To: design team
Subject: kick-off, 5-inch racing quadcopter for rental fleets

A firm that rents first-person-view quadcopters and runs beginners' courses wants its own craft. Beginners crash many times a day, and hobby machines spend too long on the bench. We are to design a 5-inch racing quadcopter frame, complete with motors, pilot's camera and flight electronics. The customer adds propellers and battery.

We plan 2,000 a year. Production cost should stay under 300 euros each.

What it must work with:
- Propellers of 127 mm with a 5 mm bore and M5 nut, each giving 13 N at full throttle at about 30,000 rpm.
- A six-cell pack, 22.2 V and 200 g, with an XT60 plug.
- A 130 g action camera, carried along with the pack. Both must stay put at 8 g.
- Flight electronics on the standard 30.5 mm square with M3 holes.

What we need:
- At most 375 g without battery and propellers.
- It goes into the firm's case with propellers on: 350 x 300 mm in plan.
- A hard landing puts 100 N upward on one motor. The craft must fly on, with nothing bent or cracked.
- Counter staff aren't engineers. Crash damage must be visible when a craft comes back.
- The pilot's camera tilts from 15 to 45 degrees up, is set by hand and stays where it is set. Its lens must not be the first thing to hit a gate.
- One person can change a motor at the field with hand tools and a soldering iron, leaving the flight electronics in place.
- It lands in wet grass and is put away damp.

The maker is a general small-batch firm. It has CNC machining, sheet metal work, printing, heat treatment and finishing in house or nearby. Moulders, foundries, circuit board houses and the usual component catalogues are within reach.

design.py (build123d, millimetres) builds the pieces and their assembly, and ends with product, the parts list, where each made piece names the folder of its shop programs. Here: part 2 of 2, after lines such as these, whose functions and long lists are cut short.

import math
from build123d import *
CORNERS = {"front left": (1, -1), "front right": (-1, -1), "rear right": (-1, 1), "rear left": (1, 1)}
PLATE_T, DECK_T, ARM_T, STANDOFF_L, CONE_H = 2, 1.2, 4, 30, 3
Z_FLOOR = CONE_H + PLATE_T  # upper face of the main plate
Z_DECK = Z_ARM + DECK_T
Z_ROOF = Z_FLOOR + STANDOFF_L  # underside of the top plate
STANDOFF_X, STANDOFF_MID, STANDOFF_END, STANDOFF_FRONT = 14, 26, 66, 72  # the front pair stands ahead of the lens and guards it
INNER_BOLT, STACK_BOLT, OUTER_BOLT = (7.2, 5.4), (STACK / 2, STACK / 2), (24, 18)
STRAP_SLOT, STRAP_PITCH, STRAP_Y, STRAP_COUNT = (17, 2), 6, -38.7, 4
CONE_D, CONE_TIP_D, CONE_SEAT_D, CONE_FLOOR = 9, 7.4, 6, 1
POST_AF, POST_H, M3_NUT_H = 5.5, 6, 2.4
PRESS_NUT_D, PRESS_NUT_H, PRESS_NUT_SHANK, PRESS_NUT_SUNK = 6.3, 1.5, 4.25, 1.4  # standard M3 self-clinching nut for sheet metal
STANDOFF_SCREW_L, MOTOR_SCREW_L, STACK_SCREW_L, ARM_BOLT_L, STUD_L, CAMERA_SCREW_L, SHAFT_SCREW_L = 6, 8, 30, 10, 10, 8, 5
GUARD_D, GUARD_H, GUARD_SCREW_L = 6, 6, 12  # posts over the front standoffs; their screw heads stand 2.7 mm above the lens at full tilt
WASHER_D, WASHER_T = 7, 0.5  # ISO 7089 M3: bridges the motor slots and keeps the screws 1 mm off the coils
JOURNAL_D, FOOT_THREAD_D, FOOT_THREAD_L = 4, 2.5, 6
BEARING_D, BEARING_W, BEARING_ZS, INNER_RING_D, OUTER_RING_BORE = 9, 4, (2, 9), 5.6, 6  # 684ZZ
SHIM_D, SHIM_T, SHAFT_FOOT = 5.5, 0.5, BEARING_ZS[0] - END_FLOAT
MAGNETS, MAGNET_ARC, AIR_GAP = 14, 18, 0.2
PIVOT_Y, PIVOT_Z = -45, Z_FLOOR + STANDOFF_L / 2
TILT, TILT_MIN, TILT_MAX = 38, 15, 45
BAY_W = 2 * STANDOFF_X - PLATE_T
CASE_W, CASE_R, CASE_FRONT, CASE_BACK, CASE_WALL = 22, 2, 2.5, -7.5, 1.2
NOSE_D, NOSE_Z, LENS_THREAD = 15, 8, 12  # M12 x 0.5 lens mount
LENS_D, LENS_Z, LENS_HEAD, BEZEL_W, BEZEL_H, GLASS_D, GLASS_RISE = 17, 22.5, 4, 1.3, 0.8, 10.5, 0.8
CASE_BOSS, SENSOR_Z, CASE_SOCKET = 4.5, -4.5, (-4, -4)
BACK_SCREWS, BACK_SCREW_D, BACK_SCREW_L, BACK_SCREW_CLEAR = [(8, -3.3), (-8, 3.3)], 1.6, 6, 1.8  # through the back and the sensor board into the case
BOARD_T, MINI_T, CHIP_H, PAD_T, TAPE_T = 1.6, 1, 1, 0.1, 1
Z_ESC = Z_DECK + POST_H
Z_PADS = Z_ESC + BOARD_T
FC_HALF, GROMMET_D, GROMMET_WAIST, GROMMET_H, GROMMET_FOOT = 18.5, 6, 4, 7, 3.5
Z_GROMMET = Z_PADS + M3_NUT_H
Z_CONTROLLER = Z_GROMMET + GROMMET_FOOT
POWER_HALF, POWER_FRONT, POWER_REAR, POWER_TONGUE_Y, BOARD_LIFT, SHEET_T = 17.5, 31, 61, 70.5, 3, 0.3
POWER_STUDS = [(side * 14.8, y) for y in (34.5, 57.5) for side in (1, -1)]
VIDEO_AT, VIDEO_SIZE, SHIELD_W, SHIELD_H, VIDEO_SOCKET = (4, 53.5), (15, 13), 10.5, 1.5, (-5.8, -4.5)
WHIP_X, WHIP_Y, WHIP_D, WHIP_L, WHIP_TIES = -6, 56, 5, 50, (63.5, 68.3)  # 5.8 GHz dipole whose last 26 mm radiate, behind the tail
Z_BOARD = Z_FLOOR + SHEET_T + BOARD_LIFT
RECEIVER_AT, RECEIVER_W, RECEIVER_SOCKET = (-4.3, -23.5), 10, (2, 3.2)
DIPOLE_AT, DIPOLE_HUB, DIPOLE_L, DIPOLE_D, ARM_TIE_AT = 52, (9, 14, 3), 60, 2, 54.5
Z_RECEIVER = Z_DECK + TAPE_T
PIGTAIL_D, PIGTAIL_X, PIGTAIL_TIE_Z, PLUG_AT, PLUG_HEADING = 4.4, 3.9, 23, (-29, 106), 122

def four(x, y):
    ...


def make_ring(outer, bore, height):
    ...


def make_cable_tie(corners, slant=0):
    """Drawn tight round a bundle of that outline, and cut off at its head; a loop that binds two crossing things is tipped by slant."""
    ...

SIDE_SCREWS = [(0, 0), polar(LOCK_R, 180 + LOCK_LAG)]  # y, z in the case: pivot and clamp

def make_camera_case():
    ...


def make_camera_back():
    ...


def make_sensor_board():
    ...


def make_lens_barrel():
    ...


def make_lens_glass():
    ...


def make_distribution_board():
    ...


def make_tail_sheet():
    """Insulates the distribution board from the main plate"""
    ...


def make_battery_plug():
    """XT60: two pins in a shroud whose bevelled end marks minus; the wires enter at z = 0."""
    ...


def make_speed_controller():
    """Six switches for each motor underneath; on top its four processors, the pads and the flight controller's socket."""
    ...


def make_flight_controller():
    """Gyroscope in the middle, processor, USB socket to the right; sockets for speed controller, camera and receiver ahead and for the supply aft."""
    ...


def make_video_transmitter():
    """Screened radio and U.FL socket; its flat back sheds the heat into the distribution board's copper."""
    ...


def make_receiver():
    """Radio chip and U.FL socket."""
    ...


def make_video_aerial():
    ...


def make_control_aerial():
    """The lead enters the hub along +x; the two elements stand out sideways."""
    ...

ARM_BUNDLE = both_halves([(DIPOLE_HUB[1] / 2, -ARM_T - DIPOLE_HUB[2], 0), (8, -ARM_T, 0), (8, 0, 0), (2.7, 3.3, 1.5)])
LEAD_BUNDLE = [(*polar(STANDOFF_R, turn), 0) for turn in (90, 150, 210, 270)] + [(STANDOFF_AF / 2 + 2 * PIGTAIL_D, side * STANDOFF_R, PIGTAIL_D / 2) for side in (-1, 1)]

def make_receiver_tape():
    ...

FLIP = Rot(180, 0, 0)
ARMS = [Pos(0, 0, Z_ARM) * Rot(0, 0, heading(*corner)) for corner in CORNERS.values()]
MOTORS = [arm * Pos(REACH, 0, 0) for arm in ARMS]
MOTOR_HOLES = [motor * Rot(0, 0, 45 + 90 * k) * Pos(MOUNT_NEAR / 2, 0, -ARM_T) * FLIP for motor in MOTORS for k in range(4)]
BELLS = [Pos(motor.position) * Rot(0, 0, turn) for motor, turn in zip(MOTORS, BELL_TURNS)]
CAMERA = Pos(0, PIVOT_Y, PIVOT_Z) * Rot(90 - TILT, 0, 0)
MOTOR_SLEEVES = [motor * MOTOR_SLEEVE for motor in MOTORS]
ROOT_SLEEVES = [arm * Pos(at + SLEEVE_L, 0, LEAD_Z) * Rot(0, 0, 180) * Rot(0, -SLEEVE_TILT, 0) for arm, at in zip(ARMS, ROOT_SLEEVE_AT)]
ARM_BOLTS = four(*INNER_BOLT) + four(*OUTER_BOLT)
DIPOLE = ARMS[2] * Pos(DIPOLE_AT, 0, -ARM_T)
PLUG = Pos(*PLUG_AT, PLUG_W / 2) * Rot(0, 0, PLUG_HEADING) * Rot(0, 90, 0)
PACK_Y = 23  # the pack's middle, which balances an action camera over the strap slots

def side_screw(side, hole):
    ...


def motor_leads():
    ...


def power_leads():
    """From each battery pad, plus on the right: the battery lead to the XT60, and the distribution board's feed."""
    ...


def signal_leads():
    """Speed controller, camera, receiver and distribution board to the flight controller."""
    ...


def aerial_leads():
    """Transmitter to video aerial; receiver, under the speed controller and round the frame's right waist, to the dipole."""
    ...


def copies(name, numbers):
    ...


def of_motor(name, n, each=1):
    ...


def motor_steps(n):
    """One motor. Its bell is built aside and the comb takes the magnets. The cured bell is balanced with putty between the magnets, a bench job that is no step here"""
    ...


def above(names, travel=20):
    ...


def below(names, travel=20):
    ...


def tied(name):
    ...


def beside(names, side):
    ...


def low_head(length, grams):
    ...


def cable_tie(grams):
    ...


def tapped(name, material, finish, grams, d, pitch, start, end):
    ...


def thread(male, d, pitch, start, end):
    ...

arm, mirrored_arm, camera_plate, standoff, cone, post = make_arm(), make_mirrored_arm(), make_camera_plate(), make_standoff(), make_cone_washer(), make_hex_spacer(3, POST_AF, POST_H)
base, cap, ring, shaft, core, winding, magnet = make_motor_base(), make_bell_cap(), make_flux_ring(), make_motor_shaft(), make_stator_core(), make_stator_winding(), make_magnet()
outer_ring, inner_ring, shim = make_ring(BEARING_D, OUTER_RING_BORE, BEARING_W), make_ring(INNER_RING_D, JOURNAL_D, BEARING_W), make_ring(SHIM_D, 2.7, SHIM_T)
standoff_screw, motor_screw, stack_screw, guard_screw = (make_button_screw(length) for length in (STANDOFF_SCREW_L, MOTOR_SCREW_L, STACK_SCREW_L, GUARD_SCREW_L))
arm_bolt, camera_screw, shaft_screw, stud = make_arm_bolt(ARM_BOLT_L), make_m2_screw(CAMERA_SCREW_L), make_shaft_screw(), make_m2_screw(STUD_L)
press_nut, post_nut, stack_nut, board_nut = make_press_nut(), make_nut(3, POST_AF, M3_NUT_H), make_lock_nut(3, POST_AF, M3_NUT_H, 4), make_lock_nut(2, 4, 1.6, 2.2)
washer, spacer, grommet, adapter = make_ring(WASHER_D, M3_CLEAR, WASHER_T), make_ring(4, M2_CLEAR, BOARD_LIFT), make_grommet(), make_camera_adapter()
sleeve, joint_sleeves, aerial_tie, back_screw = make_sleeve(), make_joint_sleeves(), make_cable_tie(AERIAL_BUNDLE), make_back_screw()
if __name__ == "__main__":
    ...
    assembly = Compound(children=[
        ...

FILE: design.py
        *[Pos(x, y, CONE_H) * press_nut for x, y in ARM_BOLTS],  # Arm nut
        *[Pos(x, y, CONE_H) * FLIP * cone for x, y in four(*STACK_BOLT)],  # Cone washer
        *[Pos(x, y, CONE_H - CONE_FLOOR) * FLIP * stack_screw for x, y in four(*STACK_BOLT)],  # Stack screw
        *[Pos(x, y, Z_DECK) * Rot(0, 0, 30) * post for x, y in four(*STACK_BOLT)],  # Stack post
        *[Pos(x, y, Z_PADS) * Rot(0, 0, 15) * post_nut for x, y in four(*STACK_BOLT)],  # Post nut
        *[at * base for at in MOTORS],  # Motor base
        *[at * washer for at in MOTOR_HOLES],  # Washer
        *[at * Pos(0, 0, WASHER_T) * motor_screw for at in MOTOR_HOLES],  # Motor screw
        *[at * core for at in MOTORS],  # Stator core
        *[at * winding for at in MOTORS],  # Stator winding
        *[at * joint_sleeves for at in MOTORS],  # Joint sleeves
        *[at * Pos(0, 0, z) * outer_ring for at in MOTORS for z in BEARING_ZS],  # Bearing outer ring
        *[at * Pos(0, 0, z) * inner_ring for at in BELLS for z in BEARING_ZS],  # Bearing inner ring
        *[at * cap for at in BELLS],  # Bell cap
        *[at * ring for at in BELLS],  # Flux ring
        *[at * Rot(0, 0, 360 * (k + 0.5) / MAGNETS - MAGNET_ARC / 2) * magnet for at in BELLS for k in range(MAGNETS)],  # Magnet
        *[at * shaft for at in BELLS],  # Motor shaft
        *[at * Pos(0, 0, SHAFT_FOOT - SHIM_T) * shim for at in BELLS],  # Shaft washer
        *[at * Pos(0, 0, SHAFT_FOOT - SHIM_T) * FLIP * shaft_screw for at in BELLS],  # Shaft screw
        *[at * sleeve for at in MOTOR_SLEEVES + ROOT_SLEEVES],  # Lead sleeve
        CAMERA * make_camera_case(),  # Camera case-1
        CAMERA * make_camera_back(),  # Camera back-1
        *[CAMERA * Pos(*at, CASE_BACK) * FLIP * back_screw for at in BACK_SCREWS],  # Back screw
        CAMERA * make_sensor_board(),  # Sensor board-1
        CAMERA * make_lens_barrel(),  # Lens barrel-1
        CAMERA * Pos(0, 0, LENS_Z - BEZEL_H) * make_ring(LENS_D, LENS_D - 2 * BEZEL_W, BEZEL_H),  # Lens bezel-1
        CAMERA * make_lens_glass(),  # Lens glass-1
        *[CAMERA * Pos(x, 0, 0) * adapter for x in (CASE_W / 2, -BAY_W / 2)],  # Camera adapter
        *[side_screw(side, hole) * camera_screw for side in (1, -1) for hole in SIDE_SCREWS],  # Camera screw
        Pos(0, 0, Z_ESC) * make_speed_controller(),  # Speed controller-1
        Pos(0, 0, Z_CONTROLLER) * make_flight_controller(),  # Flight controller-1
        *[Pos(x, y, Z_GROMMET) * grommet for x, y in four(*STACK_BOLT)],  # Grommet
        *[Pos(x, y, Z_GROMMET + GROMMET_H) * Rot(0, 0, 30) * stack_nut for x, y in four(*STACK_BOLT)],  # Stack nut
        PLUG * make_battery_plug(),  # Battery plug-1
        Pos(-STANDOFF_X, STANDOFF_END, PIGTAIL_TIE_Z) * make_cable_tie(LEAD_BUNDLE, slant=50),  # Lead tie-1
        *[Pos(x, y, CONE_H) * FLIP * stud for x, y in POWER_STUDS],  # Board stud
        Pos(0, 0, Z_FLOOR) * make_tail_sheet(),  # Tail sheet-1
        *[Pos(x, y, Z_FLOOR + SHEET_T) * spacer for x, y in POWER_STUDS],  # Nylon spacer
        Pos(0, 0, Z_BOARD) * make_distribution_board(),  # Distribution board-1
        *[Pos(x, y, Z_BOARD + BOARD_T) * Rot(0, 0, 30) * board_nut for x, y in POWER_STUDS],  # Board nut
        Pos(*VIDEO_AT, Z_BOARD + BOARD_T) * make_video_transmitter(),  # Video transmitter-1
        Pos(WHIP_X, WHIP_Y, Z_BOARD + BOARD_T + WHIP_D / 2) * Rot(-90, 0, 0) * make_video_aerial(),  # Video aerial-1
        *[Pos(WHIP_X, y, Z_BOARD) * Rot(90, 0, 0) * aerial_tie for y in WHIP_TIES],  # Aerial tie
        Pos(*RECEIVER_AT, Z_DECK) * make_receiver_tape(),  # Receiver tape-1
        Pos(*RECEIVER_AT, Z_RECEIVER) * make_receiver(),  # Receiver-1
        DIPOLE * make_control_aerial(),  # Control aerial-1
        ARMS[2] * Location(Plane.YZ.offset(ARM_TIE_AT)) * make_cable_tie(ARM_BUNDLE),  # Arm tie-1
    ])

    CARBON = {"material": "phenolic laminate", "finish": "#47484a plastic"}
    ARM_CARBON = {"material": "aluminium 7075-T6", "finish": "#47484a anodised"}
    STATOR = "wound brushless motor stator 2306, 0.2 mm laminations, 12 teeth of 11 turns, 1600 KV, 25.2 V 30 A, with sleeved leads"
    FPV_CAMERA = "FPV camera 22 x 22, 5 V 0.6 W, 2.5 mm M12 lens, with side adapters"
    CONTROLLER = "flight controller 30.5 x 30.5 with gyroscope, accelerometer and video overlay, 5 V 0.5 W, in four silicone grommets"
    FOUR = range(1, 5)
    CAMERA_PARTS = ["Camera case-1", "Camera back-1", "Back screw-1", "Back screw-2", "Sensor board-1", "Lens barrel-1", "Lens bezel-1", "Lens glass-1", "Camera adapter-1", "Camera adapter-2"]
    SPIN = dict(zip(CORNERS, (-1, 1, -1, 1)))  # diagonal rotors turn alike
    spin = lambda *turns: {f"{name} rotor": SPIN[name] * 360 * n for name, n in zip(CORNERS, turns)}
    product = {
        "name": "5-inch FPV racing quadcopter frame with motors and camera",
        "yearly": 2000,
        "pieces": {
            "Main plate": {"folder": "main_plate", "material": "aluminium 6061-T6", "finish": "#47484a anodised"},  # bends where laminate would crack unseen
            "Arm": {"folder": "arm", **ARM_CARBON},
            "Mirrored arm": {"folder": "mirrored_arm", **ARM_CARBON},
            "Clamp plate": {"folder": "clamp_plate", **ARM_CARBON},
            "Top plate": {"folder": "top_plate", **CARBON},
            "Camera plate": {"folder": "camera_plate", **CARBON},
            "Standoff": {"folder": "standoff", "material": "aluminium 6061-T6", "finish": "black anodised"},
            "Cone washer": {"folder": "cone_washer", "material": "aluminium 6061-T6", "finish": "black anodised"},
            "Motor base": {"folder": "motor_base", "material": "aluminium 6061-T6", "finish": "#d8294a anodised"},
            "Bell cap": {"folder": "bell_cap", "material": "aluminium 6061-T6", "finish": "#e03552 anodised"},  # a grade that doesn't crack when wet under the press fit's hoop stress
            "Flux ring": {"folder": "flux_ring", "material": "mild steel S235", "finish": "blackened steel"},
            "Motor shaft": {"folder": "motor_shaft", "material": "stainless steel 420", "finish": "stainless steel"},
            "Distribution board": {"folder": "distribution_board", "material": "FR4", "finish": "black"},
            "Standoff screw": {"bought": f"ISO7380 M3x{STANDOFF_SCREW_L} with thread lock", "finish": "stainless steel"},
            "Guard screw": {"bought": f"ISO7380 M3x{GUARD_SCREW_L} with thread lock", "finish": "stainless steel"},
            "Guard post": {"bought": "aluminium round spacer M3 x 6, bore 3.2, outside 6", "material": "aluminium", "finish": "black anodised", "grams": 0.33},
            "Motor screw": {"bought": f"ISO7380 M3x{MOTOR_SCREW_L} with thread lock", "finish": "stainless steel"},
            "Stack screw": {"bought": f"ISO7380 M3x{STACK_SCREW_L} with thread lock", "finish": "blackened steel"},
            "Shaft screw": {"bought": f"ISO7380 M{FOOT_THREAD_D}x{SHAFT_SCREW_L} with thread lock", "finish": "stainless steel"},
            "Camera screw": {"bought": f"ISO4762 M2x{CAMERA_SCREW_L} with nylon thread lock patch", "finish": "stainless steel"},
            "Arm bolt": low_head(ARM_BOLT_L, 0.8),
            "Board stud": {"bought": f"ISO4762 M2x{STUD_L}", "finish": "blackened steel"},
            "Board nut": {"bought": "ISO10511 M2", "finish": "blackened steel"},
            "Washer": {"bought": "ISO7089 M3", "finish": "stainless steel"},
            "Arm nut": tapped("self-clinching nut M3 for aluminium sheet", "steel", "stainless steel", 0.36, 3, 0.5, -PRESS_NUT_H, PRESS_NUT_SUNK),
            "Stack post": tapped("aluminium hexagon spacer M3 x 6, tapped through", "aluminium", "black anodised", 0.3, 3, 0.5, 0, POST_H),
            "Post nut": tapped("nylon hexagon nut M3", "PA6", "black plastic", 0.05, 3, 0.5, 0, M3_NUT_H),
            "Stack nut": tapped("aluminium nylon-insert lock nut M3", "aluminium", "black anodised", 0.17, 3, 0.5, 0, M3_NUT_H),  # run down until it touches its grommet
            "Shaft washer": {"bought": "brass shim washer 2.7 x 5.5 x 0.5", "material": "brass", "finish": "brass", "grams": 0.08},
            "Nylon spacer": {"bought": "round spacer M2 x 3, bore 2.2, outside 4, nylon", "material": "PA6", "finish": "black plastic", "grams": 0.03},
            "Tail sheet": {"bought": "glass-epoxy sheet 0.3 mm, cut to 35 x 30 with four 2.2 mm holes", "material": "FR4", "finish": "black plastic", "grams": 0.6},
            "Bearing outer ring": {"bought": "BEARING 684"},
            "Bearing inner ring": {"bought": "BEARING 684"},
            "Stator core": {"bought": STATOR, "material": "electrical steel", "finish": "dark grey paint", "grams": 8.1},
            "Stator winding": {"bought": STATOR, "material": "copper", "finish": "#e0962a paint", "grams": 4.3},
            "Joint sleeves": {"bought": STATOR, "material": "rubber", "finish": "#38383a rubber", "grams": 0.06},
            "Magnet": {"bought": "neodymium arc magnet N52SH, 6.2 x 3.9 x 1.3", "material": "neodymium", "finish": "nickel", "grams": 0.24},
            "Lead sleeve": {"bought": "heat-shrink sleeve 6 mm, 14 long", "material": "rubber", "finish": "#38383a rubber", "grams": 0.1},
            "Camera case": {"bought": FPV_CAMERA, "material": "ABS", "finish": "#e01820 plastic", "grams": 2.2,
                            "threads": [thread(False, 2, 0.4, (side * CASE_W / 2, *hole), (side * (CASE_W / 2 - CASE_BOSS), *hole)) for side in (1, -1) for hole in SIDE_SCREWS]
                            + [thread(False, BACK_SCREW_D, 0.35, (*at, SENSOR_Z + MINI_T), (*at, CASE_BACK + BACK_SCREW_L + 0.5)) for at in BACK_SCREWS]
                            + [thread(False, LENS_THREAD, 0.5, (0, 0, CASE_FRONT), (0, 0, NOSE_Z))]},
            "Camera back": {"bought": FPV_CAMERA, "material": "ABS", "finish": "#e01820 plastic", "grams": 0.6},
            "Back screw": {"bought": FPV_CAMERA, "material": "steel", "finish": "blackened steel", "grams": 0.11, "threads": [thread(True, BACK_SCREW_D, 0.35, (0, 0, 0), (0, 0, -BACK_SCREW_L))]},
            "Sensor board": {"bought": FPV_CAMERA, "material": "FR4", "finish": "black plastic", "grams": 2},
            "Lens barrel": {"bought": FPV_CAMERA, "material": "aluminium", "finish": "black anodised", "grams": 5.5, "threads": [thread(True, LENS_THREAD, 0.5, (0, 0, CASE_FRONT), (0, 0, NOSE_Z))]},
            "Lens bezel": {"bought": FPV_CAMERA, "material": "aluminium", "finish": "aluminium", "grams": 0.15},
            "Lens glass": {"bought": FPV_CAMERA, "material": "glass", "finish": "#0f6a55 plastic", "grams": 0.6},
            "Camera adapter": {"bought": FPV_CAMERA, "material": "ABS", "finish": "black plastic", "grams": 0.4},
            "Battery plug": {"bought": "XT60 male battery plug with wire cover, 60 A steady, 120 A for 10 s", "material": "PA6", "finish": "black plastic", "grams": 4},
            "Speed controller": {"bought": "four-channel brushless speed controller 30.5 x 30.5 with current sensor, 25.2 V, 4 x 45 A", "material": "FR4", "finish": "black plastic", "grams": 12},
            "Flight controller": {"bought": CONTROLLER, "material": "FR4", "finish": "black plastic", "grams": 6.5},
            "Grommet": {"bought": CONTROLLER, "material": "silicone", "finish": "black rubber", "grams": 0.14},
            "Video transmitter": {"bought": "5.8 GHz video transmitter module 15 x 13 with U.FL socket, 5 V 1.5 W", "material": "FR4", "finish": "black plastic", "grams": 1},
            "Video aerial": {"bought": "5.8 GHz sleeve dipole aerial in a soft tube, with U.FL lead", "material": "TPE", "finish": "black plastic", "grams": 1},
            "Receiver": {"bought": "2.4 GHz radio receiver with U.FL socket, 5 V 0.3 W", "material": "FR4", "finish": "black plastic", "grams": 0.5},
            "Control aerial": {"bought": "2.4 GHz T dipole aerial with U.FL lead", "material": "TPE", "finish": "black plastic", "grams": 1.1},
            "Arm tie": cable_tie(0.2),
            "Aerial tie": cable_tie(0.15),
            "Lead tie": cable_tie(0.2),
            "Receiver tape": {"bought": "double-sided foam tape 10 x 10 x 1", "material": "foam", "finish": "black foam", "grams": 0.05},
        },
        "bodies": {
            "frame": ["Main plate-1"],
            **{f"{name} bell": [f"{part}-{n}" for part in ("Bell cap", "Flux ring", "Motor shaft", "Shaft washer", "Shaft screw")] + of_motor("Magnet", n, MAGNETS) + of_motor("Bearing inner ring", n, 2) for n, name in zip(FOUR, CORNERS)},
            "camera": CAMERA_PARTS + copies("Camera screw", FOUR),
        },
        "joins": [
            *[[copy, "Main plate-1", "press"] for copy in copies("Arm nut", range(1, 9))],
            *[[f"Flux ring-{n}", f"Bell cap-{n}", "glue"] for n in FOUR],
            *[[f"Motor shaft-{n}", f"Bell cap-{n}", "press"] for n in FOUR],  # a light fit with retaining compound; the propeller's nut draws the collar against the hub
            *[[copy, f"Flux ring-{n}", "glue"] for n in FOUR for copy in of_motor("Magnet", n, MAGNETS)],
            *[[copy, f"Motor base-{n}", "press"] for n in FOUR for copy in of_motor("Bearing outer ring", n, 2)],  # pressed in with retaining compound
            *[[copy, f"Motor shaft-{n}", "press"] for n in FOUR for copy in of_motor("Bearing inner ring", n, 2)],  # a push fit, 0 to 0.008 tight, that lets the bell be drawn out
            *[[f"Stator core-{n}", f"Motor base-{n}", "glue"] for n in FOUR],
            ["Sensor board-1", "Camera case-1", "glue"], ["Lens glass-1", "Lens barrel-1", "glue"], ["Lens bezel-1", "Lens barrel-1", "glue"],  # screwed and cemented inside the camera as sold
            ["Video transmitter-1", "Distribution board-1", "solder"],
            *[[tie, copy, "tie"] for tie in copies("Aerial tie", (1, 2)) for copy in ("Video aerial-1", "Distribution board-1")],
            ["Arm tie-1", "Arm-2", "tie"], ["Arm tie-1", "Control aerial-1", "tie"], ["Lead tie-1", "Standoff-8", "tie"],
            ["Receiver tape-1", "Clamp plate-1", "glue"], ["Receiver-1", "Receiver tape-1", "glue"],
        ],
        "joints": [
            *[{"name": f"{name} rotor", "type": "hinge", "on": "frame", "moves": f"{name} bell", "at": list(at.position), "axis": [0, 0, 1]} for name, at in zip(CORNERS, MOTORS)],
            {"name": "camera tilt", "type": "hinge", "on": "frame", "moves": "camera", "at": [0, PIVOT_Y, PIVOT_Z], "axis": [-1, 0, 0], "range": [TILT_MIN - TILT, TILT_MAX - TILT], "holds_by": ["Camera adapter-1", "Camera plate-1"]},
        ],
        "stops": [{"joint": "camera tilt", "at": end - TILT, "between": ["Camera screw-2", "Camera plate-1"]} for end in (TILT_MIN, TILT_MAX)],
        # 1600 rpm/V is 0.006 N m/A: 15 A rated, 30 A peak; 30,000 rpm under a 5-inch propeller
        "drives": [{"joint": f"{name} rotor", "by": [f"Stator core-{n}", f"Flux ring-{n}"], "rated": 0.09, "peak": 0.18, "speed": 180000, "brake": False} for n, name in zip(FOUR, CORNERS)],
        # Battery and action camera. The pack's two straps pass under the top plate, between the stack nuts and over the tail bay
        "tools": [{"on": "Top plate-1", "at": [0, y, Z_ROOF + PLATE_T], "payload_kg": kg} for y, kg in ((PACK_Y, 0.2), (STRAP_Y, 0.13))],
        "balances": True,
        "carries": [{"on": ["Top plate-1"], "newtons": 26}],  # the payload at 8 g
        # Battery rail: the pilot's six-cell pack, 22.2 V (25.2 V full), 60 A rated and 120 A in bursts, enters by the XT60 and two 12 AWG wires straight at the speed controller's pads.
        #   Each of its four 45 A channels drives one motor (30 A peak) by three 20 AWG leads. With 2 milliohm switches it loses 3.6 W at 4 x 15 A, from 36 cm2 in the airstream.
        #   From the same pads two 18 AWG wires go to the distribution board, for its 450 uF of bulk capacitors and its converter; no motor current passes that board.
        #   As on all such craft this rail has no fuse, which would drop it from the air: the speed controller limits the current and the flight controller warns of a low pack.
        # 5 V rail: the distribution board's step-down converter, 0.6 A, behind a 1 A fuse. It feeds the video transmitter (0.3 A) on that board, and the flight controller by a four-core lead that brings back video and channel.
        #   The flight controller feeds the camera (0.12 A, with video back) by a flat lead and the receiver (0.06 A) by four wires; an eight-core lead gives the speed controller its four commands and reads voltage and current.
        # There are no brakes or encoders: the speed controller brakes electrically and reads back-EMF. The radio's arming switch or a lost signal stops the motors; the XT60 isolates all.
        # Every joint on the speed controller is soldered from above, with that board on its posts; its pads stand out beyond the flight controller, so a motor is changed without lifting either.
        "cables": [*motor_leads(), *power_leads(), *signal_leads(), *aerial_leads()],
        "order": [
            {"put": ["Main plate-1"]}, below(copies("Arm nut", range(1, 9))),
            *[above([f"{name}-{n}"]) for n in (1, 2) for name in ("Arm", "Mirrored arm")],
            above(["Clamp plate-1"]), above(copies("Arm bolt", range(1, 9))),
            below(copies("Cone washer", FOUR)), below(copies("Stack screw", FOUR), 35), above(copies("Stack post", FOUR), 25),
            # The feed wires are soldered into the distribution board on the bench
            {"group": "power", "steps": [{"put": ["Distribution board-1"]}, above(["Video transmitter-1"]), above(["Video aerial-1"]), tied("Aerial tie-1"), tied("Aerial tie-2")]},
            below(copies("Board stud", FOUR)), above(["Tail sheet-1"]), above(copies("Nylon spacer", FOUR)), above(["@power"]), above(copies("Board nut", FOUR)),
            above(copies("Standoff", range(1, 9))), below(copies("Standoff screw", range(1, 9))),
            *[step for n in FOUR for step in motor_steps(n)],
            above(copies("Lead sleeve", range(5, 9))),
            above(["Receiver tape-1"]), above(["Receiver-1"]), below(["Control aerial-1"]), tied("Arm tie-1"),
            above(["Speed controller-1"], 25), above(copies("Post nut", FOUR)), above(["Battery plug-1"]), tied("Lead tie-1"),
            above(["Flight controller-1", *copies("Grommet", FOUR)]), above(copies("Stack nut", FOUR)),
            {"group": "camera", "steps": [{"put": CAMERA_PARTS}, beside(["Camera plate-1"], 1), beside(copies("Camera screw", (1, 2)), 1), beside(["Camera plate-2"], -1), beside(copies("Camera screw", (3, 4)), -1)]},
            above(["@camera"], 40),
            {"put": ["Top plate-1"], "path": [[0, 0, 2.5], [0, 10, 10]]},
            above(copies("Standoff screw", range(9, 15))),
            above(copies("Guard post", (1, 2))), above(copies("Guard screw", (1, 2))),
        ],
        "show": [
            {"move": {"camera tilt": TILT_MIN - TILT}, "seconds": 0.8},
            {"move": {"camera tilt": 0}, "seconds": 0.8},
            {"move": spin(1, 1, 1, 1), "seconds": 1},
            {"move": spin(5, 5, 5, 5), "seconds": 1.5, "steady": True},
            {"move": spin(7, 7, 9, 9), "seconds": 1, "steady": True},
            {"move": spin(11, 9, 11, 13), "seconds": 1, "steady": True},
        ],
        "spec": {
            "grams": 290,  # an estimate: frame 130, motors 4 x 29.5, camera 12, boards 30
            "volts": 22.2,
            "mates": [[f"Motor shaft-{n}", "M5"] for n in FOUR],
            "loads": [{"on": f"Motor shaft-{n}", "newtons": 13, "way": [0, 0, 1]} for n in FOUR]  # full thrust
            + [{"on": "Motor base-1", "newtons": 100, "way": [0, 0, 1]}],  # a hard landing on one arm
        },
    }
